**Background**

We make cleaning and hygiene machines and sell them through dealers, who install and repair them. Schools, clinics and offices want rooms disinfected at night without staff breathing the mist. We need a self-driving indoor robot that fogs disinfectant along set routes and returns to its charger.

We have a sheet-metal, welding and machining shop with paint and assembly. We buy castings, extrusions, mouldings in plastic and rubber, springs, circuit boards and standard drives.

**Goals**

- Carry 16 litres of disinfectant.
- Give up to 3 litres of fog an hour, in droplets under 10 micrometres, released at least 1.1 m above the floor.
- Run 3 hours at full output while moving.
- Drive at 1 m/s; when full, climb 7 degree ramps and cross 10 mm door sills.
- Map a building by itself, and read the position codes that some customers have on their ceilings.
- Let a dealer reach all the electrics with hand tools, and diagnose faults from afar.

**Constraints**

- Yearly volume: 300. Parts and labour: 4,000 euros at most, without the charger.
- At most 460 mm wide with everything that swings, and 1.5 m high. It must turn on the spot in a 900 mm corridor.
- At most 55 kg empty, for two people to lift into a van.
- It must bear a 100 N shove at 0.95 m height.
- Emergency stop between 0.8 and 1.2 m above the floor.
- Dilute chlorine and peroxide disinfectants, inside and as drips outside.
- No single failure may let the liquid reach the electrics.
- It must fit our existing charger: two level contacts, 117 and 140 mm above the floor, and an infrared beacon at 91 mm, all met in reverse. It gives 42 V and up to 5 A.

**Design reasoning**

**A narrow robot with 16 kg of liquid up high**

The width limit decides the layout. Side by side, tank and electrics would need a longer base, and the corridor limits that. I stack them: drives and electrics in a steel base 360 wide, the fogging unit on its deck, and the tank on top, so that liquid runs down by gravity. A tank in the base would sit lower, but would need a pump and put the liquid among the electrics.

I plan on 44 kg empty. A first estimate, piece by piece, comes nearer 48, so I size the drive for 64 kg full.

**Turning on the spot, yet keeping the wheels down**

Two driven wheels on a middle axle turn the robot about its own centre. Four castors steady the corners; two would leave a tall body short of support at one end. Six wheels on a rigid frame fail at a ramp. With the castors 171 ahead of and 243 behind the axle, the foot of an 8 degree ramp leaves the drive wheels 171 × sin 8° × 243/414 = 14 mm in the air. Each drive wheel therefore slides on two 12 mm hardened posts, with 18.5 mm of droop and 15 mm of bump.

The spring (2.5 mm wire, ten coils) has about 1.9 N/mm and is compressed by 61 mm, which gives about 115 N. With some 35 N of wheel and carrier, each tyre presses with 150 N. At a friction of 0.6, the pair grips with 180 N. A set screw trims the preload by 11 N either way.

The wheel stands 50 mm outboard of the posts. Its 150 N makes 7.5 N m, which bushes 53 mm apart on two posts take as about 70 N each, against a rating of 410 N.

On 8 degrees the full robot needs 87 N, plus about 13 N of rolling drag: 100 N × 0.085 m / 2 = 4.3 N m a wheel. A 6.5 inch hub motor gives 5 N m continuously and 12 at peak. A geared motor would add a reducer, a coupling and a housing for the same torque. The hub motor has no friction brake, which ramps don't allow.

**Making fog, not spray**

A pressure nozzle needs a pump and wets what is near. Ultrasonic discs at 1.7 MHz make droplets of about 3 micrometres: 0.34 × (8π × 0.072 / (1000 × (1.7 × 10⁶)²))^⅓ m. Six of them, in one bought module, give 3 litres an hour.

They work in a shallow basin under the tank. A fan pushes air under a hood and across the discs, then up a chimney through the tank into a 63 mm PVC pipe. Running the chimney through the tank saves a duct beside it.

**Two valves and a way out for the water**

A float valve keeps the basin's level, shutting at about 32 mm by estimate. Dirt could hold it open, so a normally closed solenoid sits ahead of it in the same boss; either one alone shuts the tank off. Should both stick, an overflow leads through a hose and a stainless downpipe past the electrics to the floor.

The deck is closed by one loop of EPDM sponge, squeezed from 3 to 2 mm, and its front and rear lips make spills drip off outside.

**Steel below, polyethylene above**

The cost aim and 300 a year rule out large injection moulds. The base is laser-cut and bent steel: a 4 mm floor plate with welded arches and uprights, and a 1.5 mm shell. The uprights prop the deck under the atomizer's tray, and four dowels screw the tray down through it.

Housing and tank are hollow, wet and complex, which suits rotationally moulded HDPE. It asks for even 4 mm walls, round edges and 2 degrees of draft, and its sizes scatter. Sealing therefore relies on thick soft gaskets, one of them in a routed groove. Necks, bosses and hood are turned from HDPE and spin welded, which keeps accurate bores out of the mouldings.

The tank is about 364 by 292 inside, so 16 litres stand some 165 mm deep, with 187 available below the filler neck.

**Seeing, and being reached by hand**

The lidar sits in a slot across the nose and sees about 270 degrees. A rear mast carries the head with display, stop button and upward camera. The head's shell is ABS because steel would shield the antennas inside it; its leaning walls suit a simple mould.

The mast is a 60 by 20 by 2 steel tube. A 100 N shove at its top gives 100 × 571 / 2,090 = 27 MPa at the foot, against a yield of 235, and bends it about 1.4 mm. The head's cables run inside it.

**Three hours from one battery**

I reckon with 140 W on the move at full fog. A 37 V, 14 Ah pack holds 518 Wh: 3.7 hours, or 3.3 with a tenth kept back. At 10 Ah it would stop after 2.6. A 20 Ah pack would add about 1 kg for time that nobody asked for. The pack lies crosswise over the front castors, where it balances the mast.

The stop button drops two relays in series, which cut drives and fogging. Motor leads bend aside to give the suspension slack, and the atomizer's leads end in sealed plugs on its tray.

**Building it and opening it again**

Each drive unit is built on the bench with its spring shut in between two yokes, then put in from below and held by nuts and screws from above. Electrics, shell, mast and deck follow, then tray, housing, tank and pipe.

For service, four screws free the tank and two the housing. Eight more free tray and deck together, with the mast standing, and another four the shell with its lidar; then the base lies open. The basin drains through a hose and tap on the right side.

**Check against the brief**

- 16 litres: met, 165 mm deep of 187.
- Fog: 3 litres an hour is the module's rating; output and droplet size are to be tested. The mouth's lower edge is at 1.30 m, above 1.1: met.
- 3 hours: 3.3 at 140 W, which isn't shown. The units' ratings make 120 and rolling 13, so 7 are left for losses; the draw must be measured. Brakes, new sensors and ballast may add 15 W at most, since 518 Wh × 0.9 / 3 h = 155 W; their draw is to be checked.
- 1 m/s: not shown. The motors reach 113 rpm and a new tyre needs 112; squash and wear use that up, so a faster winding is needed. 7 degrees: met for grip, torque and travel at 64 kg; to be recalculated with ballast and the wheels moved.
- 10 mm sills: missed from a standstill, and to be tested with a run-up. The rear castors carry an estimated 190 N when full and need about 175 N of push, against 180 N of grip. Rolling drag takes what is left. Omni wheels of 125 mm must replace the castors: they need 0.65 of their load as push, not 0.93. The floor plate lies only 116 mm up, so it needs arches over them too.
- Mapping and ceiling codes: lidar and camera are there; to be tested.
- Dealer access: met, 18 screws open the base, 6 its rear panel and 4 the head, and the hub motors and docking sensor come out from below. Remote diagnosis: a 4G router is fitted; to be tested.
- Width: met, 415 with the castors swung out, and at most 460 once the wheels are moved. Height: met, 1,347 of 1,500. Turning circle: met, about 770 across in 900.
- 55 kg: 44 planned and 48 estimated, up to 55 with ballast; to be weighed.
- 100 N shove: missed. The tube bears it, and the bridge under the mast and its welds are to be tested, but the robot can tip over, most easily when empty. Against the shove's 95 N m it then resists with 48 × 9.81 × 0.195 = 92 N m forward and 48 × 9.81 × 0.142 = 67 sideways, and after reversing with 48 × 9.81 × 0.163 = 77 backward. The drive wheels' push, 300 N × 0.171 m, takes 51 off the 92 until they hang free. The drive wheels and the omni wheels, which don't swing, must stand further out, within 460 mm, with low ballast up to 55 kg, until it resists more than 95 N m on every side. Ramps, sills and the drive springs' lift must be recalculated.
- Stop button: met, 1.09 m, between 0.8 and 1.2.
- Disinfectants: to be tested. Parts in the liquid are HDPE, PP, PVC, PVDF, silicone, fluororubber, 316 steel and the discs' glass-faced ceramic. The float valve's spring is 316 too, since chlorine may pit 304. Outside, drips fall on painted steel and its screws.
- Single failure: open. The deck has no lip at its sides, so a leak can run into the lidar slot. The lidar's foot needs a gasket, and the whole is to be tested with water.
- Charger: heights met, bars at 117 and 140, sensor at 91; the pack takes its 42 V and 5 A. The head reaches 80 mm further back than the bars, so the buyer must be asked what stands behind the charger's contacts.
- 4,000 euros: not costed; parts and labour must be priced for 300 a year before release. Bent sheet, rotational moulding, welded turned fittings and bought hub motors serve it.

Other weak spots are mine too. With the drives cut, the robot creeps down a ramp, so it must park on the level. Each hub motor needs a brake that shuts without power and holds 4.1 N m, for 71 kg on 8 degrees; its coil must still leave 3 hours of battery. It has no bumper and no sensor for stair edges, so routes must keep away from stairs. Both ends need bumper switches and stair sensors that stop the drives; their reach at 1 m/s is to be tested.

**A tall robot that can still fall**

The model that follows lacks these changes. All of them hold up its release.

design.py (build123d, millimetres) builds the pieces and their assembly, and ends with product, the parts list, where each made piece names the folder of its shop programs. Its other words: bodies: what moves as one, the first standing still; joins: how the copies of a body hold; joints: a tree, each at 0 in the pose drawn; holds_by: the pair that keeps a setting, or hand, or load; stops: copies that meet at the end of a range; followers: pushed along until they touch; rolls: how it runs on the floor; springs: their two ends; cables: drawn only; order: each copy with the way it comes from, and how far; show: about six seconds of the product at work; along: threaded on before the wire is fixed; in_place: wound, tied or threaded where it sits; carries: the load of its use; yearly: how many are made in a year; spec: the ratings, loads, sizes and flows of such a product; drives: what moves each axis; tools: tool points with their payload. Part 1 of 4:

FILE: design.py
import functools
import math

from build123d import *


# Atomizing disinfection robot. The origin is on the floor under the drive axle; the front is -x, the left side -y.
UP, DOWN, FORE, AFT, LEFT, RIGHT = (0, 0, 1), (0, 0, -1), (-1, 0, 0), (1, 0, 0), (0, -1, 0), (0, 1, 0)
ON_BASE, HANGING = (Align.CENTER, Align.CENTER, Align.MIN), (Align.CENTER, Align.CENTER, Align.MAX)


def pairs(xs, y):
    """A left and a right point at each x."""
    return [(x, side * y) for x in xs for side in (-1, 1)]


def ring(radius, count, start=0):
    return [(radius * math.cos(a), radius * math.sin(a)) for a in (math.radians(start + 360 * k / count) for k in range(count))]


def about(centre, points):
    return [(centre[0] + x, centre[1] + y) for x, y in points]


# Sheet gauges, and sizes of standard fasteners
THIN, THICK, PLATE = 1.5, 2, 3  # each is bent to an inside radius of one thickness
CLEAR = {3: 3.4, 4: 4.5, 5: 5.5, 6: 6.6}  # ISO 273 clearance holes
PITCH = {3: 0.5, 4: 0.7, 5: 0.8, 6: 1, 8: 1.25}
CLINCH = {3: (4.2, 6.3, 1.5), 4: (5.4, 7.9, 2), 5: (6.4, 8.7, 2), 6: (8.7, 11, 4)}  # self-clinching nuts: hole, body, height
STANDOFF_D, BIG_STANDOFF_D, STANDOFF_H = 4.2, 7.1, 10  # M3 and M4
SEAM_GAP = 0.2  # between sheets that are welded
EDGE_BREAK = 0.3  # outer panels that are too large to tumble are brushed on both faces while flat

# Base
FRONT, REAR, HALF = -268, 282, 180
NOSE_R = 20
FLOOR_Z, FLOOR_T = 116, 4
FLOOR_TOP = FLOOR_Z + FLOOR_T
DECK_TOP = 370
DECK_Z = DECK_TOP - THICK
DECK_SEAL_T, DECK_SEAL_W, DECK_SEAL_PAD, DECK_SEAL_HUG = 3, 8, 18, 0.3  # closed-cell EPDM sponge all round under the deck, pressed against the mast's foot too
LAND_Z = DECK_Z - CLINCH[4][2]  # the gasket lies at this height; the deck's nuts stand up through it and limit its squeeze to a third
REAR_LIP, LIP_GAP = 10, 1  # the deck is turned down over the brow and over the rear, so that spills drip off outside
INSIDE = HALF - THIN
SLOT_LOW, SLOT_HIGH, SLOT_END = 286, 338, -19
CEILING_Z = SLOT_HIGH + 5  # behind the brows the slot is higher, which leaves 6 over the spinning lidar
LINER_X, LINER_Y, SHELF_LAP = -159, 30, 11  # the liner's nose is 60 wide
LIDAR_X, LIDAR_D, LIDAR_FOOT, LIDAR_H = -203, 78, 14, 51
LIDAR_HOLES = ring(28, 3)
TOP_FLANGE, RETURN_Y = 22, 125
LAND_Y, LAND_W = HALF - TOP_FLANGE - 1, 16  # between the shell's flanges, the ceiling's return and the bridge's ears carry the gasket
DECK_SCREWS, BONDED_T = pairs((-179, 237), 168), 1  # screws and dowels stand on bonded washers, which seal their holes
NOSE_SCREW_Y, NOSE_SCREW_Z = 70, 163
BRACKET_W, BRACKET_H, BRACKET_FOOT = 180, 58, 24
LUG_X, LUG_L, LUG_H, LUG_FOOT, LUG_HOLE_Y = 135, 30, 24, 38, 150
FRAME_X, FRAME_Y, FRAME_SIDE = 278, 136, 25  # rear frame
BRIDGE_FRONT, BRIDGE_T, BRIDGE_NOTCH = 185, 6, (54, 152)  # it carries the mast
BRIDGE_Z = LAND_Z - BRIDGE_T
DOOR_Y, DOOR_TOP, PANEL_Y = 100, 335, 123  # service opening and its panel
PANEL_SCREWS = [(FRAME_X, side * 113, z) for z in (140, 245, 350) for side in (-1, 1)]
SWITCH_Y, SWITCH_Z = -70, 196  # the charging socket is its mirror image
UPRIGHT_W, UPRIGHT_DEEP, UPRIGHT_BACK = 36, 22, 12
DOWEL_XS, DOWEL_Y, DOWEL_PAD_D = (0, 205), 110, 20
DOWELS = pairs(DOWEL_XS, DOWEL_Y)

# Drive units; their own y is measured outward from the guide posts
WHEEL_D, WHEEL_W, RIM_D, TRACK = 170, 45, 134, 290  # 6.5 inch hub motor
AXLE_Z = WHEEL_D / 2
TYRE_HOLES, TYRE_HOLE_D, TYRE_HOLE_R = 34, 4.5, 73.5
AXLE_D, AXLE_FLATS = 17, 15  # takes 6003 bearings
POST_X, POST_Y, POST_D, POST_PLAY, POST_THREAD = 35, 95, 12, 0.01, 19  # hardened linear shaft, 12 h6
WHEEL_OUT = TRACK / 2 - POST_Y
UNIT_IN, UNIT_OUT = -23, 79  # inner and outer edge of the cradle
GUARD_L, GUARD_LOW, CRADLE_LOW, CRADLE_L = 188, 47, 44, 224
WHEEL_GAP_L, WHEEL_GAP_IN = 168, 22
CRADLE_STUDS = [(side * 105, y) for y in (2, 64) for side in (-1, 1)]
ARCH_L, ARCH_TOP, ARCH_OUT = 190, 195, INSIDE - POST_Y - 1  # a wall and the shell close its sides
YOKE_L, YOKE_W, YOKE_T, YOKE_SOCKET, YOKE_SCREWS = 96, 34, 8, 5, [(-17, -3), (17, -3)]  # two like yokes, bored H7, hold the posts parallel
YOKE_Z = ARCH_TOP - PLATE - YOKE_T
POST_Z, POST_TOP = CRADLE_LOW - YOKE_SOCKET, YOKE_Z + YOKE_SOCKET
CARRIER_L, CARRIER_W, CARRIER_H, CARRIER_Z = 100, 38, 86, 78
CARRIER_TOP = CARRIER_Z + CARRIER_H
AXLE_SEAT_W, AXLE_SEAT_Z = AXLE_D + 0.1, AXLE_Z + AXLE_FLATS / 2
CAP_T, CAP_THREAD, POST_WAY = 8, 14, 14  # the cap clamps the axle and shuts the bushes in
CAP_Z = AXLE_Z - AXLE_FLATS / 2 - CAP_T
CAP_SCREWS, CAP_SINK_D = pairs((-15, 15), 11), 11.2
BUSH_D, BUSH_L, SPACER_D, SPACER_WALL, SPACER_L = 21, 30, 20, 2, 23  # two LM12UU ball bushes a post, 53 apart in one H7 bore
BUSH_SEAT = 2 * BUSH_L + SPACER_L
BUFFER_D, BUFFER_BORE, BUFFER_T = 26, 11.5, 5
BUFFER_ZS = (CRADLE_LOW + THICK, YOKE_Z - BUFFER_T)
SPRING_Z, SPRING_POCKET = 100, 32
SPRING_D, SPRING_WIRE, SPRING_COILS, SPRING_FREE = 30, 2.5, 10, 136  # 1.9 N/mm, 115 N as fitted: the wheels grip when full, and empty the front castors stay down on a 10 mm sill or 8 degrees
SPRING_CAP_T, SPRING_CAP_NOSE, SPRING_CAP_SINK = 3, 5, 2
SETTER, SETTER_L, SETTER_TRAVEL, SETTER_WAY = 8, 30, 6, 20  # a locked set screw in the upper yoke sets the preload, 11 N either way
SPRING_TOP = YOKE_Z - SETTER_TRAVEL - SPRING_CAP_T
DROOP, BUMP = CAP_Z - BUFFER_ZS[0] - BUFFER_T, BUFFER_ZS[1] - CARRIER_TOP  # the foot of an 8 degree ramp takes 14 of the droop
MOTOR_WAYS, MOTOR_WAY, MOTOR_LEAD_D = pairs((72,), 57), (22, 14, 4), 7  # the motor's plug passes before the slit grommet goes in

# Castors
CASTOR_D, CASTOR_W, CASTOR_TRAIL, CASTOR_HEAD, FORK_W = 75, 26, 28, 63, 38
CASTOR_PLATE = (100, 70, 4)
CASTOR_HOLES = pairs((-40, 40), 27)
CASTORS = pairs((-199, 215), 142)
CASTOR_TURNS = (0, 0, 180, 180)

# Dock box and charging contacts
DOCK_FRONT, DOCK_Y, DOCK_LOW, DOCK_FLANGE_Y, DOCK_WALL_TOP = 119, 58, 72, 78, 156
DOCK_SCREWS = pairs((128, 255), 70)
DOCK_NOTCH_X, DOCK_NOTCH_Y, DOCK_WAY_Y = 240, 59, 34
BAR_ZS, BAR_SIDE, BAR_L, BAR_SUNK, BAR_SCREW_Y, BAR_THREAD = (117, 140), 10, 76, 4, 25, 6.1
BAR_MID = sum(BAR_ZS) / 2
BLOCK_L, BLOCK_H, BLOCK_T, BLOCK_SCREW_Y = 108, 42, 9, 49
SLEEVE_D = 6  # the terminals are clamped on brass sleeves, so that the block's creep can't loosen them
DOCK_WALL_X = REAR - THIN
BLOCK_BACK = DOCK_WALL_X - BLOCK_T
DOCK_GUSSET_L, DOCK_GUSSET_H, DOCK_GUSSET_Y = 34, 29, 41  # they take the push of docking from the block into the floor plate
IR_Z, IR_SIZE = 91, (20, 60, 26)
IR_SCREWS = [(REAR, y, IR_Z + z) for y, z in pairs((-24, 24), 8)]

BATTERY_X, BATTERY = -195, (200, 90, 70)  # it lies crosswise over the front castors, and keeps them loaded
PAD, PAD_SQUEEZED = (180, 70, 4), 3
STRAP_W, STRAP_FOOT, STRAP_SKIRT = 50, 22, 20
STRAP_HOLES = pairs((-114, 114), 14)
STRAP_STUDS, STRAP_UNDER = [(BATTERY_X + y, x) for x, y in STRAP_HOLES], BATTERY[2] + PAD_SQUEEZED
COMPUTER_Z, COMPUTER = FLOOR_TOP + STRAP_UNDER + STANDOFF_H, (106, 140, 48)  # it stands on the battery's strap
COMPUTER_EARS = pairs((-34, 34), 77)
DRIVER_X, DRIVER = 186, (97, 150, 31)
DRIVER_EARS = pairs((-34, 34), 82)
SHELF_L, SHELF_W, SHELF_LIP = 250, 172, 14  # electronics tray
SHELF_SCREWS = pairs((-75, 75), 79)
BOARD_T, BOARD_Z = 1.6, ARCH_TOP + STANDOFF_H
POWER_AT, POWER_SIZE, POWER_HOLES = (65, 0), (110, 140), [(x, y) for x in (-50, 50) for y in (-65, 6, 65)]
CONTROL_AT, CONTROL_SIZE, CONTROL_HOLES = (-58, -36), (100, 70), pairs((-45, 45), 30)
ROUTER_AT, ROUTER, ROUTER_EARS = (-74, 38), (70, 56, 22), [(-40, 0), (40, 0)]
GYRO_AT, GYRO, GYRO_EARS = (-8, 38), (26, 30, 14), [(0, -20), (0, 20)]
POWER_SOCKETS = {"battery": (46, 47), "driver": (46, 22), "dock": (47, -8), "jack": (47, -24), "switch": (47, -40), "mist": (27, 62),
                 "stop": (-20, 62), "computer": (-48, 45), "router": (-48, 28), "head": (-48, -44), "link": (-48, -13), "charge": (34, -55)}
XT60_PITCH, XT30_PITCH = 7.2, 5  # between the poles of the plugs for battery and driver, and of the dock's
CONTROL_SOCKETS = {"link": (42, 8), "charge": (42, -15), "driver": (24, -28), "infrared": (4, -28), "atomizer": (16, 28), "gyro": (-14, 28), "usb": (-42, 0)}
ATOMIZER_PLUGS, DECK_WAY_D = [(162, -62), (198, -62)], 20  # sealed M12 sockets on the tray, eight pins for signals and four for power

# Mast and head
MAST_X, MAST_DEEP, MAST_W = 272, 20, 60  # rectangular tube
FOOT_FRONT, FOOT_Y, FOOT_T, FOOT_R, GUSSET_H = 238, 58, 6, 4, 19
FOOT_SCREWS = pairs((248, 265), 46)
MAST_WAY_X, MAST_WAY = 269, (9, 52, 3)  # cable way through bridge, foot and head plate
LOOM_YS, LOOM_D, GROMMET_T = (-20, -12, -4, 4, 12, 20), 4, 6  # the head's six cables
HEAD_Z, HEAD_H, HEAD_WALL, HEAD_R = 940, 109, 2.5, 6
HEAD_LOW, HEAD_HIGH = (-94, 94, 116), (-57, 34, 104)  # front, rear and half width about the mast
HEAD_PLATE_UP = 3
MAST_Z, MAST_TOP = LAND_Z + FOOT_T, HEAD_Z + HEAD_PLATE_UP
HEAD_BOSSES, BOSS_D, BOSS_PILOT = pairs((-84, 80), 98), 5.8, 2.3  # for 2.9 tapping screws
SCREEN_UP, SCREEN_GLASS, SCREEN_BODY = 62, (182, 112, 1.5), (165, 100, 5)  # 7 inch panel on the rear slope
CAMERA_X, CAMERA_D, CAMERA_H, CAMERA_BORE, CAMERA_LID = -10, 65, 52, 50, 5
WINDOW_D, WINDOW_T, APERTURE = 36, 2, 30
CAMERA_HOLES, MODULE_HOLES, CAMERA_THREAD = ring(28.75, 3, 60), [(-18, 0), (18, 0)], 7
STOP_Y = 68  # the stop button stands to the right of the camera housing
FACE_AT, FACE_SIZE, FACE_HOLES = (-48, 0), (60, 100), pairs((-25, 25), 45)  # interface board
SPEAKER_AT, SPEAKER_HOLES = (40, -55), pairs((-16.5, 16.5), 16.5)
AERIAL_UP, MOBILE_Y, MOBILE_AERIAL, WIRELESS_Y, WIRELESS_AERIAL = 70, 35, (100, 20, 1), -65, (45, 10, 1)  # inside the plastic front of the head

# Atomizer; its own x is measured from its middle, its own z from its underside
TRAY_FRONT, TRAY_REAR, TRAY_Y, TRAY_H = -115, 227, 140, 22
DRAIN_NOTCH_X, NOTCH_D, NOTCH_H = 147, 11, 10
DOWEL_D, DOWEL_SHANK, DOWEL_H, DOWEL_SUNK = 16, 12, 12, 6
BODY_X, BODY_Z, BODY_L, BODY_W = 70, DECK_TOP + TRAY_H, 372, 300
HOUSING_H, TANK_H, BEVEL, BLEND, SEAM_R, WALL = 146, 225, 22, 12, 4, 4
DRAFT = 2  # degrees, on the cores that the mouldings shrink on to
SEAT, SEAT_DEEP, STEP_DEEP, STEP_PLAY, KEY_R = (332, 260, 30), 13.5, 11, 2, 50  # the tank's locating step; its one odd corner lets it in one way round only
WELL_FRONT, WELL_REAR, WELL_END, WELL_Y, WELL_Z, LEDGE_Z = -145, 73, 148, 85, 40, 112  # basin and fan ledge
HATCH_X, HATCH = 9, (278, 168, 16)  # opening in the underside
BEAD_XS, BEAD_L, BEAD_R, BEAD_DEEP = (-51, 100), 140, 12, 5  # they stiffen the tank's floor
TANK_FEET, TANK_FOOT_H, TANK_FOOT_D, TANK_FOOT_TIP = [(-127, 0)] + pairs((50,), 62), 50, 32, 24  # set down, the tank stands on them, clear of hood and valves; none hangs over the float
TANK_SCREWS, FLUTE_W, FLUTE_Z, FLUTE_NOTCH = pairs((-176, 176), 75), 23, 22, 8  # in flutes of the front and the rear
NUT_FLATS, NUT_CORNER = 7, 1  # their rivet nuts are hexagonal, and can't turn in their routed holes
HOUSING_SCREWS, KEY_WAY_D, WIDE_WASHER = pairs((30,), 114), 22, (5.5, 18, 2)  # a key reaches them through the seat, outside the gasket
GASKET, GASKET_W, GASKET_T, GROOVE_W, GROOVE_DEEP = (313, 193, 14), 6.5, 6, 6, 1.5  # its middle line; closed-cell EPDM sponge, pressed in a routed groove and squeezed by 2
MIST_X, CHIMNEY_D, CHIMNEY_WAIST = 8, 66, 58
MIST_WINDOW, MIST_HOLES, DISCS = 94, ring(52, 6, 30), ring(30, 6)
MIST_SEAL, MIST_REBATE, CLAMP_D = (111, 123, 6), 4.6, 118  # a flat gasket of 35 Shore A, squeezed 1.4 on the floor as moulded, whatever its thickness, and the ring that backs it
MIST_Z = WELL_Z - WALL
FAN_X, FAN_SIDE, FAN_T, FAN_BORE, FAN_HOLES, FILTER_T = 112, 60, 25, 57, pairs((-25, 25), 25), 4
BAFFLE_X, BAFFLE_W, BAFFLE_H, BAFFLE_ROOT = -54, 156, 66, 80  # bent up from the clamp, it halves the slosh; the liquid passes at its ends
KERB_D, KERB_BORE, KERB_H = 61, 53, 12  # round the fan's outlet, 43 or more above the liquid
FLOAT_SWITCHES = pairs((-32,), 66)
OVERFLOW_AT, OVERFLOW_HOLE, OVERFLOW_BORE, OVERFLOW_HOSE, TAIL_L = (104, 68), 18, 11.5, (14, 18), 21  # on the ledge, it passes all that the open valve gives 4 mm deep
DOWNPIPE_AT, DOWNPIPE_D, DOWNPIPE_WALL, DOWNPIPE_Z, DOWNPIPE_TOP = (152, 101), 25, 1, 100, 385  # it leads the overflow through the base to the floor
HOSE_WAY_D, HOSE_END_Z, DOWNPIPE_WAY_D = 22, -35, 30
DRAIN_AT, DRAIN_HOSE, DRAIN_TOP, DRAIN_SLOT = (-95, 0), (8, 12), 140, (20, 139, 50)  # the hose ends in a tap and is clipped up the right side; it is lowered and opened to drain
DRAIN_THREAD, DRAIN_PITCH, DRAIN_HOLE, DRAIN_D, DRAIN_H = 13.157, 1.337, 20, 28, 9  # Rp 1/4 boss
HOSE_CLIP_Z, HOSE_CLIP_T, HOSE_CLIP_ARM, HOSE_CLIP_PILOT = 115, 1.2, 14, 3.2
HOSE_CLIP_OFF, HOSE_CLIP_BORE, HOSE_CLIP_MOUTH = 11, 11.4, 9  # the hose snaps in and is gripped
PORT_THREAD, FINE_PITCH, PORT_LEAD_IN, PORT_HOLE, PORT_D, PORT_H = 20, 1.5, 0.6, 46, 56, 22  # the boss that holds both feed valves
SEAT_L, CHAMBER_D, CHAMBER_LOW, CHAMBER_TOP = 8, 22, 9, 19  # the float valve's thread, and the room that its poppet lifts in
FEED_TURN, FEED_FLAT, FEED_Z, FEED_THREAD, FEED_TAPPED, FEED_DEEP = -30, 26, 11, 14, 9, 12  # a solenoid in the boss's side shuts the tank off unless it is powered
FEED_WAY_D, FEED_INLET_X, FEED_STROKE = 4, 17, 2  # down from the tank, through the solenoid and across to the poppet
FEED_SOCKET_AT = (96, -50)  # the solenoid's lead plugs in on the fan's ledge
PLUG_D, SEAL_D, SEAL_T, SEAL_SQUEEZED = 30, 28, 3, 2.4
FILLER_X, FILLER_D, FILLER_DEEP, FILLER_HOLE, FILLER_BORE, FILLER_EDGE = -100, 104, 29, 90, 80, 0.8
NECK_D, NECK_T, NECK_L, NECK_STEP = 97, 3, 16, 10  # the filler's neck seats the lid, and the strainer hangs on its step
STRAINER_D, STRAINER_L, STRAINER_RIM = 70, 60, (78, 2)
COLLAR_LOW, COLLAR_HIGH, COLLAR_H, SOCKET_DEEP, SPIGOT_H = 92, 77, 31, 27, 12
SOCKET_GROOVES, SOCKET_GROOVE_D, SOCKET_GROOVE_W = (10, 24), 68.3, 4  # two O-rings 62.5 x 3, squeezed 12%
HOOD_D, HOOD_H = 100, 36
PIPE_D, PIPE_WALL = 63, 2  # metric PVC pipe
PIPE_LEAD_IN, PIPE_LEAD_IN_L = 1.2, 4  # it opens the O-rings
ELBOW_Z, ELBOW_D, ELBOW_MOUTH_D, ELBOW_LEG, ELBOW_R, ELBOW_MOUTH = 1228, 68, 70, 36, 48, 34
ELBOW_ANGLE = 45
ELBOW_SOCKET, ELBOW_BORE = 32, 61
TANK_Z = BODY_Z + HOUSING_H
TANK_TOP = TANK_Z + TANK_H
PIPE_Z, PIPE_TOP = TANK_TOP + COLLAR_H - SOCKET_DEEP, ELBOW_Z + ELBOW_SOCKET

# Float valve. Dry, the float's weight lifts the poppet with 2.6 N against 1.7 N of spring and tank. Each mm of liquid takes 0.2 N off:
# the valve shuts at 32 mm, and from 41 mm the lever is clear of the stem and the whole 1.7 N seats it.
VALVE_AT, VALVE_FLANGE_T, VALVE_PORTS, VALVE_PORT_D = (-90, -40), 5, ring(5.4, 4), 2.5
LIP_D, LIP_W, LIP_H = 14, 0.4, 1
STEM_D, POPPET_D, POPPET_T, WASHER_T, STEM_TIP = 5, 17, 2.5, 2, 4
WASHER_BITE = 0.2  # the lip is drawn further into the washer than the spring sinks it
VALVE_SPRING_D, VALVE_WIRE, VALVE_COILS, VALVE_FITTED, VALVE_FREE = 7, 0.5, 8, 11, 16.3
TANK_FLOOR = HOUSING_H - STEP_DEEP
VALVE_Z, DRAIN_Z, PORT_L = TANK_FLOOR - PORT_H, WELL_Z - WALL - DRAIN_H, PORT_H + WALL
VALVE_LOW, VALVE_TOP = VALVE_Z - SEAL_SQUEEZED - VALVE_FLANGE_T, VALVE_Z + SEAT_L + LIP_H
STEM_Z = VALVE_LOW - VALVE_FITTED - STEM_TIP
STEM_L = VALVE_TOP + WASHER_T - WASHER_BITE - STEM_Z
LEVER_T, LEVER_H, LEVER_END_H, LEVER_ARM, LEVER_CRANK, LEVER_R = 15, 14, 8, 12, 12, 3
FLOAT_ARM, FLOAT_D, FLOAT_H, FLOAT_R, FLOAT_WALL, FLOAT_THREAD = 74, 64, 27, 5, 3.5, 11
PIVOT_Y, PIVOT_Z = VALVE_AT[1] + LEVER_ARM, STEM_Z - LEVER_H / 2
PIVOT_D, PIVOT_POST_D, PIVOT_PLAY, PIVOT_THREAD, PIVOT_SETTING = 6, 10, 1.5, 11, 2  # the pivot is set up or down in a slot of the baffle
PIVOT_SHOULDER = BAFFLE_X - VALVE_AT[0] - (LEVER_T + PIVOT_PLAY) / 2
PIVOT_CLIP = PIVOT_SHOULDER + LEVER_T + PIVOT_PLAY
FLOAT_TOP = STEM_Z + LEVER_CRANK - LEVER_END_H
FLOAT_HEEL = (FLOAT_ARM + FLOAT_D / 2 - FLOAT_R, PIVOT_Z - FLOAT_TOP + FLOAT_H - FLOAT_R)  # out and down from the pivot: the edge that lands on the basin's floor
FLOAT_FALL = math.degrees(math.asin((PIVOT_Z - WELL_Z - FLOAT_R) / math.hypot(*FLOAT_HEEL)) - math.atan2(FLOAT_HEEL[1], FLOAT_HEEL[0]))
FLOAT_BROW = (FLOAT_HEEL[0], FLOAT_TOP - FLOAT_R - PIVOT_Z)  # out and up: the edge that meets the tank's floor
FLOAT_RISE = math.degrees(math.asin((TANK_FLOOR - FLOAT_R - PIVOT_Z) / math.hypot(*FLOAT_BROW)) - math.atan2(FLOAT_BROW[1], FLOAT_BROW[0]))


# Features that many pieces share

def at(z, points):
    return [(x, y, z) for x, y in points]


def posts(z):
    return [(-POST_X, 0, z), (POST_X, 0, z)]


def facing(way, points):
    """Places whose z axis points that way."""
    return [Plane(point, z_dir=way).location for point in points]


def slab(x0, x1, y0, y1, z0, z1, mode=Mode.ADD):
    with Locations(((x0 + x1) / 2, (y0 + y1) / 2, (z0 + z1) / 2)):
        Box(abs(x1 - x0), abs(y1 - y0), abs(z1 - z0), mode=mode)


def pierce(d, points, way=UP, reach=5):
    """Holes through the wall on which the points lie."""
    with Locations(*facing(way, points)):
        Cylinder(d / 2, 2 * reach, mode=Mode.SUBTRACT)


def tap_drill_depth(size, deep):
    return deep + 3 * PITCH[size]


def tapped(size, deep, points, way=UP):
    """Blind tapped holes with their drill's point; way leads out of the piece."""
    core, drilled = (size - PITCH[size]) / 2, tap_drill_depth(size, deep)
    with Locations(*facing(way, points)):
        add(turned([(0, 0), (0, -drilled - 0.6 * core), (core, -drilled), (core, -deep), (size / 2, -deep), (size / 2, 0)]), mode=Mode.SUBTRACT)


def turned(profile):
    """A body of revolution about z, from (radius, z) corners."""
    with BuildPart() as body:
        with BuildSketch(Plane.XZ):
            Polygon(*profile, align=None)
        revolve(axis=Axis.Z)
    return body.part


def washer(bore, outside, thick, z=0):
    return turned([(bore / 2, z), (outside / 2, z), (outside / 2, z + thick), (bore / 2, z + thick)])


def strip(points, t, radii=None):
    """Section of a bent strip: the points run along one face, the metal lies to their left. radii: inside radii that differ from t."""
    face = [Vector(p) for p in points]
    ways = [(b - a).normalized() for a, b in zip(face, face[1:])]
    lefts = [Vector(-w.Y, w.X) for w in ways]
    back = [p + (m + n) * (t / (1 + m.dot(n))) for p, m, n in zip(face, lefts[:1] + lefts, lefts + lefts[-1:])]
    with BuildSketch() as section:
        Polygon(*face, *back[::-1], align=None)
        for k in range(1, len(face) - 1):
            radius = (radii or {}).get(k, t)
            inner, outer = (back[k], face[k]) if ways[k - 1].cross(ways[k]).Z > 0 else (face[k], back[k])
            fillet(section.vertices().sort_by_distance(outer)[0], radius + t)
            fillet(section.vertices().sort_by_distance(inner)[0], radius)
    return section.sketch


def flange(corner, back, up, length, leg, t, wide=None):
    """A right-angle flange. corner: middle of its sharp outer edge; back: toward the sheet that it is bent from, which ends 2 t short; wide: a leg longer than its bend."""
    plane = Plane(corner, x_dir=back, z_dir=Vector(back).cross(Vector(up)))
    with BuildPart() as bent:
        with BuildSketch(plane):
            with Locations((2 * t, 2 * t)):
                Circle(2 * t)
                Circle(t, mode=Mode.SUBTRACT)
            Rectangle(2 * t, 2 * t, align=Align.MIN, mode=Mode.INTERSECT)
        extrude(amount=length / 2, both=True)
        with BuildSketch(plane):
            with Locations((0, 2 * t)):
                Rectangle(t, leg - 2 * t, align=Align.MIN)
        extrude(amount=(wide or length) / 2, both=True)
    return bent.part


def window(plane, width, height, radius, reach=5):
    """A round-cornered opening through the wall that lies on the plane."""
    with BuildSketch(plane) as opening:
        RectangleRounded(width, height, radius)
    extrude(opening.sketch, reach, both=True, mode=Mode.SUBTRACT)


def cut_edges(part, t):
    """The edges of a sheet's outline and openings, on both faces; round holes stay square, for their nuts, screws and grommets."""
    cut = [face for face in part.faces() if 2 * face.area < t * sum(edge.length for edge in face.edges())]
    rims = {edge for face in cut for edge in face.edges() if not edge.is_closed}
    return ShapeList(edge for face in part.faces() if face not in cut for edge in face.edges() if edge in rims)


def across(x, y, z):
    """A plane on a wall that faces along x, with its own x along y."""
    return Plane((x, y, z), x_dir=RIGHT, z_dir=AFT)


# Frame: z = 0 is the underside of each piece

FLOOR_TAPS = DOCK_SCREWS + about((DRIVER_X, 0), DRIVER_EARS) + pairs((LUG_X,), LUG_HOLE_Y)
CASTOR_NUTS = [point for castor in CASTORS for point in about(castor, CASTOR_HOLES)]
UNIT_STUDS = [(side * x, side * (POST_Y + y)) for side in (-1, 1) for x, y in CRADLE_STUDS]


def make_floor_plate(brushed=True):
    with BuildPart() as plate:
        with BuildSketch() as outline:
            with Locations(((FRONT + REAR) / 2, 0)):
                Rectangle(REAR - FRONT, 2 * HALF)
            fillet(outline.vertices().group_by(Axis.X)[0], NOSE_R)
            fillet(outline.vertices().group_by(Axis.X)[-1], 2 * THIN)
            with Locations((REAR, 0)):
                RectangleRounded(2 * (REAR - BLOCK_BACK), 2 * DOCK_NOTCH_Y, 2, mode=Mode.SUBTRACT)
                RectangleRounded(2 * (REAR - DOCK_NOTCH_X), 2 * DOCK_WAY_Y, 6, mode=Mode.SUBTRACT)
            with Locations(*MOTOR_WAYS):
                RectangleRounded(*MOTOR_WAY, mode=Mode.SUBTRACT)
            with Locations(Rot(0, 0, 0) * Pos(0, POST_Y), Rot(0, 0, 180) * Pos(0, POST_Y)):  # openings for wheel and carrier
                with Locations((0, WHEEL_OUT - 0.5)):
                    RectangleRounded(WHEEL_D + 6, WHEEL_W + 10, 4, mode=Mode.SUBTRACT)
                with Locations((0, 6)):
                    RectangleRounded(CARRIER_L + 6, CARRIER_W + 18, 4, mode=Mode.SUBTRACT)
        extrude(amount=FLOOR_T)
        pierce(CLINCH[6][0], at(0, CASTOR_NUTS))
        pierce(CLEAR[5] + 0.5, at(0, UNIT_STUDS))
        pierce(DOWNPIPE_D + 0.4, at(0, [DOWNPIPE_AT]))
        pierce(4, at(0, FLOOR_TAPS + STRAP_STUDS))
        if brushed:
            chamfer(cut_edges(plate.part, FLOOR_T), EDGE_BREAK)
    return plate.part


ARCH_TAPS = [(x, y - POST_Y) for x, y in SHELF_SCREWS if y > 0]


def make_wheel_arch():
    high, half = ARCH_TOP - FLOOR_TOP, ARCH_L / 2
    with BuildPart() as arch:
        extrude(Plane.XZ.offset(-UNIT_IN) * strip([(half, 0), (half, high), (-half, high), (-half, 0)], PLATE), ARCH_OUT - UNIT_IN, dir=RIGHT)
        pierce(POST_WAY - 2, posts(high))  # the heads of the posts' screws stand in these
        pierce(SETTER_WAY, [(0, 0, high)])
        pierce(CLEAR[5] + 0.5, at(high, YOKE_SCREWS))
        pierce(3, at(high, ARCH_TAPS))
    return arch.part


def make_arch_wall():
    """It parts the wheel's well from the electrics, and laps half of the arch's edge for the weld."""
    with BuildPart() as wall:
        with BuildSketch(Plane.XZ) as outline:
            Rectangle(ARCH_L - PLATE, ARCH_TOP - FLOOR_TOP - PLATE / 2, align=(Align.CENTER, Align.MIN))
            fillet(outline.vertices().group_by(Axis.Y)[-1], 1.5 * PLATE)
        extrude(amount=THIN)
    return wall.part


def make_downpipe():
    with BuildPart() as pipe:
        add(washer(DOWNPIPE_D - 2 * DOWNPIPE_WALL, DOWNPIPE_D, DOWNPIPE_TOP - DOWNPIPE_Z))
    return pipe.part


def make_dock_gusset():
    with BuildPart() as gusset:
        with BuildSketch(Plane.XZ):
            Polygon((-DOCK_GUSSET_L, 0), (0, 0), (0, DOCK_GUSSET_H), (-6, DOCK_GUSSET_H), (-DOCK_GUSSET_L, 3), align=None)
        extrude(amount=PLATE / 2, both=True)
    return gusset.part


def channel(high):
    """An upright's channel; the screw of an atomizer dowel is on its z axis."""
    half, toe = UPRIGHT_W / 2, UPRIGHT_BACK - UPRIGHT_DEEP
    with BuildPart() as post:
        extrude(strip([(half, toe), (half, UPRIGHT_BACK), (-half, UPRIGHT_BACK), (-half, toe)], THICK), high, dir=UP)
    return post.part


def make_front_upright():
    high = DECK_Z - ARCH_TOP
    with BuildPart() as post:
        add(channel(high - 2 * THICK))
        add(flange((0, UPRIGHT_BACK, high), DOWN, LEFT, UPRIGHT_W - 6 * THICK, UPRIGHT_DEEP, THICK))
        pierce(CLINCH[5][0], [(0, 0, high)])
    return post.part


def make_rear_upright():
    return channel(BRIDGE_Z - FLOOR_TOP)


def make_rear_frame():
    with BuildPart() as frame:
        extrude(strip([(-FRAME_SIDE, -FRAME_Y), (0, -FRAME_Y), (0, FRAME_Y), (-FRAME_SIDE, FRAME_Y)], THICK), BRIDGE_Z - FLOOR_TOP, dir=UP)
        window(across(0, 0, 0), 2 * DOOR_Y, 2 * (DOOR_TOP - FLOOR_TOP), 10)
        pierce(CLINCH[4][0], [(0, y, z - FLOOR_TOP) for _, y, z in PANEL_SCREWS], AFT)
    return frame.part


BRIDGE_TAPS = {6: FOOT_SCREWS, 5: DOWELS[2:]}


def make_mast_bridge():
    with BuildPart() as bridge:
        with BuildSketch():
            with Locations(((BRIDGE_FRONT + FRAME_X) / 2, 0)):
                RectangleRounded(FRAME_X - BRIDGE_FRONT, 2 * FRAME_Y, 2 * THICK)
            with Locations((FRAME_X - LAND_W / 2, 0)):
                RectangleRounded(LAND_W, 2 * LAND_Y, 1)
            with Locations((BRIDGE_FRONT, 0)):
                RectangleRounded(*BRIDGE_NOTCH, 6, mode=Mode.SUBTRACT)  # room for the atomizer's leads
            with Locations((MAST_WAY_X, 0)):
                RectangleRounded(*MAST_WAY, mode=Mode.SUBTRACT)
        extrude(amount=BRIDGE_T)
        pierce(10, at(0, about((DRIVER_X, 0), DRIVER_EARS[2:])), reach=BRIDGE_T)  # a key reaches the motor driver's screws here
        for size, points in BRIDGE_TAPS.items():
            pierce(size, at(0, points), reach=BRIDGE_T)
    return bridge.part


def make_dowel_pad():
    """It fills the gasket's gap under a rear dowel."""
    with BuildPart() as pad:
        add(washer(CLEAR[5] + 1, DOWEL_PAD_D, DECK_Z - LAND_Z))
    return pad.part


def make_front_bracket():
    with BuildPart() as bracket:
        extrude(Plane.XZ * strip([(0, BRACKET_H), (0, 0), (BRACKET_FOOT, 0)], THICK), BRACKET_W / 2, both=True)
        pierce(CLINCH[5][0], [(0, side * NOSE_SCREW_Y, NOSE_SCREW_Z - FLOOR_TOP) for side in (-1, 1)], AFT)
    return bracket.part


# Shell, deck and rear panel

def make_shell(brushed=True):
    high, low_edge, top_edge = LAND_Z - FLOOR_TOP, SLOT_LOW - FLOOR_TOP, SLOT_HIGH - FLOOR_TOP
    plan = [(REAR, RETURN_Y), (REAR, HALF), (FRONT, HALF), (FRONT, -HALF), (REAR, -HALF), (REAR, -RETURN_Y)]
    start, end = FRONT + THIN + SEAM_GAP, REAR - 3 * THIN
    with BuildPart() as shell:
        extrude(strip(plan, THIN, {2: NOSE_R - THIN, 3: NOSE_R - THIN}), high - 2 * THIN, dir=UP)
        slab(FRONT, SLOT_END, -HALF, HALF, low_edge, high, Mode.SUBTRACT)
        for side in (-1, 1):
            slab(FRONT, SLOT_END, side * INSIDE, side * HALF, top_edge, high - 2 * THIN)  # the brow over the lidar slot
            add(flange(((start + end) / 2, side * HALF, high), DOWN, (0, -side, 0), end - start, TOP_FLANGE, THIN))
        pierce(CLINCH[4][0], at(high, DECK_SCREWS))
        pierce(CLEAR[5], [(FRONT, side * NOSE_SCREW_Y, NOSE_SCREW_Z - FLOOR_TOP) for side in (-1, 1)], AFT)
        if brushed:  # the walls and the lips of the top flanges; the corner reliefs lie under the deck
            edges = cut_edges(shell.part, THIN)
            chamfer(edges.filter_by_position(Axis.Z, 0, high - 3 * THIN) + edges.filter_by(Axis.X).filter_by_position(Axis.Z, high - THIN, high), EDGE_BREAK)
    return shell.part


def make_shell_lug():
    with BuildPart() as lug:
        extrude(Plane.YZ * strip([(-LUG_FOOT, 0), (0, 0), (0, LUG_H)], THIN), LUG_L / 2, both=True)
        pierce(CLEAR[4], [(0, LUG_HOLE_Y - INSIDE, 0)])
    return lug.part


def slot_outline(front):
    """Plan of the slot's floor and ceiling, which run on a little behind the liner."""
    tip, notch = SLOT_END + SHELF_LAP, LINER_X + SHELF_LAP
    return [(front, -INSIDE), (tip, -INSIDE), (notch, 4 - LINER_Y), (notch, LINER_Y - 4), (tip, INSIDE), (front, INSIDE)]


def make_lidar_shelf():
    with BuildPart() as shelf:
        with BuildSketch() as outline:
            Polygon(*slot_outline(FRONT + THIN), align=None)
            fillet(outline.vertices().group_by(Axis.X)[0], NOSE_R - THIN + 0.5)
        extrude(amount=THIN)
        pierce(CLEAR[3], at(0, about((LIDAR_X, 0), LIDAR_HOLES)))
        pierce(20, [(LIDAR_X, 0, 0)])
    return shelf.part


def make_slot_liner():
    with BuildPart() as liner:
        extrude(strip([(SLOT_END, INSIDE), (LINER_X, LINER_Y), (LINER_X, -LINER_Y), (SLOT_END, -INSIDE)], THIN), CEILING_Z - SLOT_LOW, dir=UP)
    return liner.part


def make_slot_ceiling():
    high = LAND_Z - CEILING_Z
    with BuildPart() as ceiling:
        with BuildSketch():
            Polygon(*slot_outline(FRONT + 2 * THIN), align=None)
        extrude(amount=THIN)
        add(flange((FRONT, 0, 0), AFT, UP, 2 * INSIDE, high - 2 * THIN, THIN))
        add(flange((FRONT, 0, high), DOWN, AFT, 2 * LAND_Y, LAND_W, THIN))
    return ceiling.part


def make_deck(brushed=True):
    front, rear, notch = FRONT - LIP_GAP - THICK, REAR + LIP_GAP + THICK, FOOT_Y + 1
    with BuildPart() as deck:
        with BuildSketch():
            with Locations(((front + rear) / 2, 0)):
                Rectangle(rear - front - 4 * THICK, 2 * HALF)
            with Locations((REAR, 0)):  # it comes off round the mast's foot
                RectangleRounded(2 * (REAR - FOOT_FRONT + 1), 2 * notch, FOOT_R + 1, mode=Mode.SUBTRACT)
        extrude(amount=THICK)
        add(flange((front, 0, THICK), AFT, DOWN, 2 * HALF, DECK_TOP - SLOT_HIGH, THICK))
        for side in (-1, 1):
            add(flange((rear, side * (notch + HALF) / 2, THICK), FORE, DOWN, HALF - notch, REAR_LIP, THICK))
        pierce(CLEAR[4] + 0.5, at(0, DECK_SCREWS))
        pierce(CLEAR[5] + 1, at(0, DOWELS))
        pierce(DECK_WAY_D, at(0, ATOMIZER_PLUGS))
        pierce(DOWNPIPE_WAY_D, at(0, [DOWNPIPE_AT]))
        if brushed:
            chamfer(cut_edges(deck.part, THICK), EDGE_BREAK)
    return deck.part


def make_deck_gasket():
    """One closed loop, on the flat of the flanges, that goes round the deck's nuts and the mast's foot."""
    front, rear, side = FRONT + 2 * THIN, FRAME_X - 1, HALF - 2 * THIN
    with BuildSketch() as opening:
        with Locations(((front + rear) / 2, 0)):
            Rectangle(rear - front - 2 * DECK_SEAL_W, 2 * (side - DECK_SEAL_W))
        with Locations((REAR, 0)):
            Rectangle(2 * (REAR - FOOT_FRONT + 1 + DECK_SEAL_W), 2 * (FOOT_Y + 1 + DECK_SEAL_W), mode=Mode.SUBTRACT)
        with Locations(*DECK_SCREWS):
            Rectangle(DECK_SEAL_PAD, DECK_SEAL_PAD, mode=Mode.SUBTRACT)
        fillet(opening.vertices(), FOOT_R)
    with BuildPart() as gasket:
        with BuildSketch() as outline:
            with Locations(((front + rear) / 2, 0)):
                Rectangle(rear - front, 2 * side)
            with Locations((REAR, 0)):
                Rectangle(2 * (REAR - FOOT_FRONT - DECK_SEAL_HUG), 2 * (FOOT_Y - DECK_SEAL_HUG), mode=Mode.SUBTRACT)
            fillet(outline.vertices(), FOOT_R)
            add(opening.sketch, mode=Mode.SUBTRACT)
        extrude(amount=DECK_SEAL_T)
        pierce(CLINCH[4][1] + 0.1, at(0, DECK_SCREWS))
    return gasket.part


def make_rear_panel(brushed=True):
    """The service panel, which comes off under the deck's lip; its origin is on the floor plate, against the rear frame."""
    high = DECK_TOP - REAR_LIP - FLOOR_TOP
    with BuildPart() as panel:
        with BuildSketch(across(0, 0, 0)):
            with Locations((0, high / 2)):
                RectangleRounded(2 * PANEL_Y, high - 2, 3)
            RectangleRounded(2 * DOCK_NOTCH_Y, 2 * (DOCK_WALL_TOP - FLOOR_TOP + 1), 2, mode=Mode.SUBTRACT)
            with Locations((0, 180)):  # vents
                with GridLocations(56, 10, 3, 4):
                    SlotOverall(46, 4, mode=Mode.SUBTRACT)
        extrude(amount=THIN)
        pierce(CLEAR[4], [(0, y, z - FLOOR_TOP) for _, y, z in PANEL_SCREWS], AFT)
        pierce(19.2, [(0, SWITCH_Y, SWITCH_Z - FLOOR_TOP)], AFT)  # 19 mm push button
        pierce(12.2, [(0, -SWITCH_Y, SWITCH_Z - FLOOR_TOP)], AFT)  # M12 barrel socket
        if brushed:
            chamfer(cut_edges(panel.part, THIN), EDGE_BREAK)
    return panel.part


# Drive unit

def make_wheel_cradle():
    high, half, tip = FLOOR_Z - CRADLE_LOW, GUARD_L / 2, CRADLE_L / 2
    section = [(-tip, high - THICK), (-half, high - THICK), (-half, 0), (half, 0), (half, high - THICK), (tip, high - THICK)]
    with BuildPart() as cradle:
        extrude(Plane.XZ.offset(-UNIT_IN) * strip(section, THICK), UNIT_OUT - UNIT_IN, dir=RIGHT)
        window(Plane((0, UNIT_OUT, 0)), WHEEL_GAP_L, 2 * (UNIT_OUT - WHEEL_GAP_IN), 4)
        pierce(POST_D + 1, posts(0))
        pierce(CLEAR[5], at(0, YOKE_SCREWS))
        pierce(5, at(high, CRADLE_STUDS))
    return cradle.part


def make_wheel_guard():
    with BuildPart() as guard:
        with BuildSketch(Plane.XZ):
            RectangleRounded(GUARD_L, FLOOR_Z - GUARD_LOW, 1, align=(Align.CENTER, Align.MIN))
        extrude(amount=-THICK)
    return guard.part


POST_L, POST_EDGE = POST_TOP - POST_Z, 0.6


def make_guide_post():
    radius = (POST_D - POST_PLAY) / 2
    with BuildPart() as post:
        Cylinder(radius, POST_L, align=ON_BASE)
        chamfer(post.edges().filter_by(GeomType.CIRCLE), POST_EDGE)
        tapped(6, POST_THREAD, [(0, 0, POST_L)])
        tapped(6, POST_THREAD, [(0, 0, 0)], DOWN)
    return post.part


LEAD_IN = 0.5


def make_post_yoke():
    """z = 0 is its back; the upper one is turned over."""
    with BuildPart() as yoke:
        Box(YOKE_L, YOKE_W, YOKE_T, align=ON_BASE)
        pierce(POST_D, posts(YOKE_T), reach=YOKE_SOCKET)
        chamfer(yoke.edges().filter_by(GeomType.CIRCLE).group_by(Axis.Z)[-1], LEAD_IN)
        pierce(CLEAR[6], posts(0))
        pierce(5, at(0, YOKE_SCREWS), reach=YOKE_T)
        pierce(SETTER, [(0, 0, 0)], reach=YOKE_T)
    return yoke.part


def make_wheel_carrier():
    with BuildPart() as carrier:
        Box(CARRIER_L, CARRIER_W, CARRIER_H, align=ON_BASE)
        pierce(BUSH_D, posts(0), reach=BUSH_SEAT)
        pierce(SPRING_POCKET, [(0, 0, CARRIER_H)], reach=CARRIER_TOP - SPRING_Z)
        rims = carrier.edges().filter_by(GeomType.CIRCLE).group_by(Axis.Z)
        chamfer(rims[0] + rims[-1], LEAD_IN)
        pierce(POST_WAY, posts(CARRIER_H))
        slab(-AXLE_SEAT_W / 2, AXLE_SEAT_W / 2, -CARRIER_W, CARRIER_W, 0, AXLE_SEAT_Z - CARRIER_Z, Mode.SUBTRACT)
        chamfer(carrier.edges().filter_by(Axis.Y).group_by(Axis.Z)[0].sort_by(Axis.X)[1:3], LEAD_IN)
        tapped(5, CAP_THREAD, at(0, CAP_SCREWS), DOWN)
    return carrier.part


def make_bush_spacer():
    with BuildPart() as spacer:
        add(washer(SPACER_D - 2 * SPACER_WALL, SPACER_D, SPACER_L))
    return spacer.part


def make_axle_cap():
    with BuildPart() as cap:
        with BuildSketch():
            RectangleRounded(CARRIER_L, CARRIER_W, 3)
        extrude(amount=CAP_T)
        pierce(POST_WAY, posts(0), reach=CAP_T)
        with Locations(*facing(DOWN, at(0, CAP_SCREWS))):
            CounterSinkHole(CLEAR[5] / 2, CAP_SINK_D / 2, CAP_T, 90)
    return cap.part


def coil(outside, wire, length):
    with BuildPart() as spring:
        add(washer(outside - 2 * wire, outside, length))
    return spring.part


def make_wheel_spring():
    return coil(SPRING_D, SPRING_WIRE, SPRING_TOP - SPRING_Z)


SPRING_CAP_R, SPRING_CAP_SINK_D = SPRING_D / 2 - SPRING_WIRE - 0.3, SETTER + 0.5
SPRING_CAP_OUTLINE = [(SPRING_CAP_R - 1, -SPRING_CAP_NOSE), (SPRING_CAP_R, 1 - SPRING_CAP_NOSE), (SPRING_CAP_R, 0), (SPRING_D / 2, 0), (SPRING_D / 2, SPRING_CAP_T)]


def make_spring_cap():
    """z = 0 bears on the spring; the set screw's tip stands in its back."""
    with BuildPart() as cap:
        add(turned([(0, -SPRING_CAP_NOSE)] + SPRING_CAP_OUTLINE + [(0, SPRING_CAP_T)]))
        pierce(SPRING_CAP_SINK_D, [(0, 0, SPRING_CAP_T)], reach=SPRING_CAP_SINK)
    return cap.part


def make_droop_buffer():
    with BuildPart() as buffer:
        add(washer(BUFFER_BORE, BUFFER_D, BUFFER_T))
    return buffer.part

# Docking parts

def make_dock_box():
    high, length, middle = FLOOR_Z - DOCK_LOW, REAR - DOCK_FRONT, (DOCK_FRONT + REAR) / 2
    section = [(-DOCK_FLANGE_Y, high - THIN), (-DOCK_Y, high - THIN), (-DOCK_Y, 0), (DOCK_Y, 0), (DOCK_Y, high - THIN), (DOCK_FLANGE_Y, high - THIN)]
    bend, wall = 2 * DOCK_Y - 4 * THIN, 2 * (DOCK_Y - THIN - SEAM_GAP)
    with BuildPart() as box:
        extrude(Plane.YZ.offset(DOCK_FRONT) * strip(section, THIN), length, dir=AFT)
        for x, back, leg in ((DOCK_FRONT, AFT, high - 0.5), (REAR, FORE, DOCK_WALL_TOP - DOCK_LOW)):
            slab(x - 2 * THIN, x + 2 * THIN, -DOCK_Y, DOCK_Y, 0, 2 * THIN, Mode.SUBTRACT)  # corner reliefs
            add(flange((x, 0, 0), back, UP, bend, leg, THIN, wall))
        pierce(CLEAR[4], at(high, DOCK_SCREWS))
        window(across(REAR, 0, BAR_MID - DOCK_LOW), BAR_L + 8, BLOCK_H - 2, 2)
        pierce(CLEAR[4], [(REAR, side * BLOCK_SCREW_Y, z - DOCK_LOW) for z in BAR_ZS for side in (-1, 1)], AFT)
        window(across(REAR, 0, IR_Z - DOCK_LOW), 32, 14, 3)
        pierce(CLEAR[3], [(x, y, z - DOCK_LOW) for x, y, z in IR_SCREWS], AFT)
    return box.part


BAR_ROWS = [z - BAR_MID for z in BAR_ZS]
BAR_HOLES = [(x, y) for y in BAR_ROWS for x in (-BAR_SCREW_Y, BAR_SCREW_Y)]
BLOCK_TAPS = [(x, y) for y in BAR_ROWS for x in (-BLOCK_SCREW_Y, BLOCK_SCREW_Y)]
POCKET = (BAR_L + 7, BAR_SIDE + 0.2, 3.5)


def make_contact_block():
    with BuildPart() as block:
        Box(BLOCK_L, BLOCK_H, BLOCK_T, align=HANGING)
        for y in BAR_ROWS:
            window(Plane((0, y, 0)), *POCKET, BAR_SUNK)
        chamfer([edge for mouth in block.faces().sort_by(Axis.Z)[-1].inner_wires() for edge in mouth.edges()], LEAD_IN)
        pierce(SLEEVE_D + 0.2, at(0, BAR_HOLES), reach=BLOCK_T)
        pierce(4, at(0, BLOCK_TAPS), reach=BLOCK_T)
    return block.part


def make_contact_bar():
    with BuildPart() as bar:
        Box(BAR_L, BAR_SIDE, BAR_SIDE, align=ON_BASE)
        tapped(4, BAR_THREAD, [(-BAR_SCREW_Y, 0, 0), (BAR_SCREW_Y, 0, 0)], DOWN)
    return bar.part


# Mounts and boards of the electrics

def make_battery_strap():
    half, high = BATTERY[0] / 2 + 0.5 + THIN, STRAP_UNDER + THIN
    tip, side_y, skirt_l = half + STRAP_FOOT, BATTERY[1] / 2 + 0.5 + THIN, PAD[0]
    section = [(tip, THIN), (half, THIN), (half, high), (-half, high), (-half, THIN), (-tip, THIN)]
    with BuildPart() as strap:
        extrude(Plane.XZ * strip(section, THIN), STRAP_W / 2, both=True)
        slab(-skirt_l / 2, skirt_l / 2, 2 * THIN - side_y, side_y - 2 * THIN, high - THIN, high)
        for side in (-1, 1):
            add(flange((0, side * side_y, high), (0, -side, 0), DOWN, skirt_l, STRAP_SKIRT, THIN))
        pierce(CLEAR[4] + 0.5, at(0, STRAP_HOLES))
        pierce(BIG_STANDOFF_D, [(y, x, high) for x, y in COMPUTER_EARS])
    return strap.part


def make_battery_pad():
    with BuildPart() as pad:
        with BuildSketch():
            RectangleRounded(PAD[0], PAD[1], 5)
        extrude(amount=PAD[2])
    return pad.part


BOARD_POSTS = about(POWER_AT, POWER_HOLES) + about(CONTROL_AT, CONTROL_HOLES)
UNIT_EARS = about(ROUTER_AT, ROUTER_EARS) + about(GYRO_AT, GYRO_EARS)


def make_electronics_tray():
    half = SHELF_L / 2
    with BuildPart() as tray:
        extrude(Plane.XZ * strip([(half, -SHELF_LIP), (half, THICK), (-half, THICK), (-half, -SHELF_LIP)], THICK), SHELF_W / 2, both=True)
        pierce(CLEAR[3] + 0.5, at(0, SHELF_SCREWS))
        pierce(STANDOFF_D, at(0, BOARD_POSTS))
        pierce(CLINCH[3][0], at(0, UNIT_EARS))
    return tray.part


def bare_board(size, holes):
    with BuildPart() as board:
        with BuildSketch():
            RectangleRounded(*size, 3)
        extrude(amount=BOARD_T)
        pierce(3.2, at(0, holes))
    return board.part


def make_power_board():
    return bare_board(POWER_SIZE, POWER_HOLES)


def make_controller_board():
    return bare_board(CONTROL_SIZE, CONTROL_HOLES)


# Mast and head: x = 0 is the middle of the mast

MAST_R = 3


def make_mast_tube():
    with BuildPart() as tube:
        with BuildSketch():
            RectangleRounded(MAST_DEEP, MAST_W, MAST_R)
            RectangleRounded(MAST_DEEP - 2 * THICK, MAST_W - 2 * THICK, MAST_R - THICK, mode=Mode.SUBTRACT)
        extrude(amount=MAST_TOP - MAST_Z)
    return tube.part


def make_mast_foot():
    with BuildPart() as foot:
        with BuildSketch():
            with Locations(((FOOT_FRONT + REAR) / 2 - MAST_X, 0)):
                RectangleRounded(REAR - FOOT_FRONT, 2 * FOOT_Y, FOOT_R)
            with Locations((MAST_WAY_X - MAST_X, 0)):
                RectangleRounded(*MAST_WAY, mode=Mode.SUBTRACT)
        extrude(amount=FOOT_T)
        pierce(CLEAR[6], at(0, about((-MAST_X, 0), FOOT_SCREWS)), reach=FOOT_T)
    return foot.part


def make_mast_gusset():
    toe = FOOT_FRONT - MAST_X + MAST_DEEP / 2
    with BuildPart() as gusset:
        with BuildSketch(Plane.XZ):
            Polygon((toe, 0), (0, 0), (0, GUSSET_H), (toe + 3, GUSSET_H), (toe, GUSSET_H - 3), align=None)
        extrude(amount=PLATE / 2, both=True)
    return gusset.part


def slit_grommet(way, d, ys):
    """Pressed into a cable way, it closes on the cables, which are laid in through its slits."""
    long, wide, radius = way
    with BuildPart() as grommet:
        with BuildSketch():
            RectangleRounded(long + 0.8, wide + 0.8, radius + 0.4)
            with Locations(*[(0, y) for y in ys]):
                Circle(d / 2, mode=Mode.SUBTRACT)
                Rectangle(long, 0.6, align=(Align.MIN, Align.CENTER), mode=Mode.SUBTRACT)
        extrude(amount=GROMMET_T)
    return grommet.part


def make_loom_grommet():
    return slit_grommet(MAST_WAY, LOOM_D, LOOM_YS)


def make_motor_grommet():
    return slit_grommet(MOTOR_WAY, MOTOR_LEAD_D, [0])


def head_side(k, z, inset=0):
    """Where the head's front (0), rear (1) or side (2) lies at height z, inset square to that wall."""
    lean = (HEAD_HIGH[k] - HEAD_LOW[k]) / HEAD_H
    return HEAD_LOW[k] + lean * z + inset * math.hypot(1, lean) * (1 if k == 0 else -1)


HEAD_POSTS = about(FACE_AT, FACE_HOLES) + about(SPEAKER_AT, SPEAKER_HOLES)
SCREEN_LEAN = math.atan2(HEAD_LOW[1] - HEAD_HIGH[1], HEAD_H)
SCREEN_PLANE = Plane((HEAD_LOW[1] - SCREEN_UP * math.sin(SCREEN_LEAN), 0, SCREEN_UP * math.cos(SCREEN_LEAN)), x_dir=RIGHT, z_dir=(math.cos(SCREEN_LEAN), 0, math.sin(SCREEN_LEAN)))
BROW_LEAN = math.atan2(HEAD_HIGH[0] - HEAD_LOW[0], HEAD_H)
AERIAL_PLANE = Plane((head_side(0, AERIAL_UP, HEAD_WALL), 0, AERIAL_UP), x_dir=RIGHT, z_dir=(math.cos(BROW_LEAN), 0, -math.sin(BROW_LEAN)))
SCREEN_WINDOW = (SCREEN_BODY[0] + 1, SCREEN_BODY[1] + 1)
HEAD_TOP_HOLES = [(CLEAR[3], about((CAMERA_X, 0), CAMERA_HOLES + MODULE_HOLES)), (14, [(CAMERA_X, 0)]), (22.3, [(CAMERA_X, STOP_Y)])]


def make_head_plate():
    front, rear, side = (head_side(k, HEAD_PLATE_UP + PLATE, HEAD_WALL + 0.5) for k in range(3))
    with BuildPart() as plate:
        with BuildSketch():
            with Locations(((front + rear) / 2, 0)):
                RectangleRounded(rear - front, 2 * side, HEAD_R)
            with Locations((MAST_WAY_X - MAST_X, 0)):
                RectangleRounded(*MAST_WAY, mode=Mode.SUBTRACT)
            with Locations(*about(SPEAKER_AT, [(0, 0)] + ring(7.2, 6) + ring(14.4, 12))):  # speaker grille
                Circle(2, mode=Mode.SUBTRACT)
        extrude(amount=PLATE)
        pierce(CLEAR[3], at(0, HEAD_BOSSES))
        pierce(STANDOFF_D, at(0, HEAD_POSTS))
    return plate.part


@functools.cache
def head_body(inset):
    top = HEAD_H - inset
    (front, rear, side), (top_front, top_rear, top_side) = ([head_side(k, z, inset) for k in range(3)] for z in (0, top))
    with BuildPart() as body:
        with BuildSketch(Plane.XZ):
            Polygon((front, 0), (rear, 0), (top_rear, top), (top_front, top), align=None)
        extrude(amount=side, both=True)
        with BuildSketch(Plane.YZ):
            Polygon((-side, 0), (side, 0), (top_side, top), (-top_side, top), align=None)
        extrude(amount=rear - front, both=True, mode=Mode.INTERSECT)
        fillet(body.edges() - body.edges().group_by(Axis.Z)[0], HEAD_R - inset)
    return body.part


@functools.cache
def head_bosses():
    """Hollow up to the wall that they hang from, with 0.6 degrees of draft."""
    low, tall = HEAD_PLATE_UP + PLATE, 40
    draft = tall * math.tan(math.radians(0.6))
    with BuildPart() as bosses:
        with Locations(*at(low, HEAD_BOSSES)):
            Cone(BOSS_D / 2, BOSS_D / 2 + draft, tall, align=ON_BASE)
            Cone(BOSS_PILOT / 2, BOSS_PILOT / 2 - draft, tall, align=ON_BASE, mode=Mode.SUBTRACT)
        add(head_body(HEAD_WALL / 2), mode=Mode.INTERSECT)
    return bosses.part


def make_head_shell():
    with BuildPart() as shell:
        add(head_body(0))
        add(head_body(HEAD_WALL), mode=Mode.SUBTRACT)
        add(head_bosses())
        with Locations(SCREEN_PLANE):
            Box(*SCREEN_WINDOW, 2 * HEAD_WALL + 2, mode=Mode.SUBTRACT)
        for d, points in HEAD_TOP_HOLES:
            pierce(d, at(HEAD_H, points))
    return shell.part


CAMERA_OUTSIDE = [(CAMERA_D / 2, 0), (CAMERA_D / 2, CAMERA_H - 1), (CAMERA_D / 2 - 1, CAMERA_H)]
CAMERA_SEAT = [(WINDOW_D / 2 + 0.6, CAMERA_H), (WINDOW_D / 2 + 0.1, CAMERA_H - 0.5), (WINDOW_D / 2 + 0.1, CAMERA_H - WINDOW_T), (APERTURE / 2, CAMERA_H - WINDOW_T)]
CAMERA_INSIDE = [(APERTURE / 2, CAMERA_H - CAMERA_LID), (CAMERA_BORE / 2, CAMERA_H - CAMERA_LID), (CAMERA_BORE / 2, 0)]


def make_camera_housing():
    with BuildPart() as housing:
        add(turned(CAMERA_OUTSIDE + CAMERA_SEAT + CAMERA_INSIDE))
        tapped(3, CAMERA_THREAD, at(0, CAMERA_HOLES), DOWN)
    return housing.part


# Atomizer

def make_atomizer_tray(brushed=True):
    middle, length, width = (TRAY_FRONT + TRAY_REAR) / 2, TRAY_REAR - TRAY_FRONT, 2 * TRAY_Y
    with BuildPart() as tray:
        slab(TRAY_FRONT + 2 * THIN, TRAY_REAR - 2 * THIN, 2 * THIN - TRAY_Y, TRAY_Y - 2 * THIN, TRAY_H - THIN, TRAY_H)
        for side in (-1, 1):
            add(flange((middle, side * TRAY_Y, TRAY_H), (0, -side, 0), DOWN, length - 4 * THIN, TRAY_H, THIN, length))
            add(flange((middle + side * length / 2, 0, TRAY_H), (-side, 0, 0), DOWN, width - 4 * THIN, TRAY_H, THIN, width - 2 * (THIN + SEAM_GAP)))
        with BuildSketch(Plane.XZ.offset(TRAY_Y)):
            with Locations((DRAIN_NOTCH_X, 0)):
                SlotOverall(2 * NOTCH_H, NOTCH_D, rotation=90)
        extrude(amount=-2 * THIN, mode=Mode.SUBTRACT)
        with BuildSketch(across(TRAY_FRONT, 0, 0)):  # air inlets
            with GridLocations(18, 0, 13, 1):
                SlotOverall(2 * NOTCH_H, NOTCH_D, rotation=90)
        extrude(amount=2 * THIN, mode=Mode.SUBTRACT)
        with BuildSketch(Plane((BODY_X + MIST_X, 0, TRAY_H))):  # the air rises past the mist module's fins
            with GridLocations(16, 0, 6, 1):
                SlotOverall(100, 6, rotation=90)
        extrude(amount=-THIN, mode=Mode.SUBTRACT)
        pierce(DOWEL_SHANK + 0.4, at(TRAY_H, DOWELS))
        pierce(16.2, at(TRAY_H, ATOMIZER_PLUGS))  # M16 panel holes
        pierce(DOWNPIPE_D, at(TRAY_H, [DOWNPIPE_AT]))
        pierce(CLINCH[5][0], at(TRAY_H, about((BODY_X, 0), HOUSING_SCREWS)))
        if brushed:  # the skirt with its notch and inlets; the top lies under the atomizer
            chamfer(cut_edges(tray.part, THIN).filter_by_position(Axis.Z, 0, TRAY_H - 3 * THIN), EDGE_BREAK)
    return tray.part


DOWEL_L = TRAY_H - BONDED_T
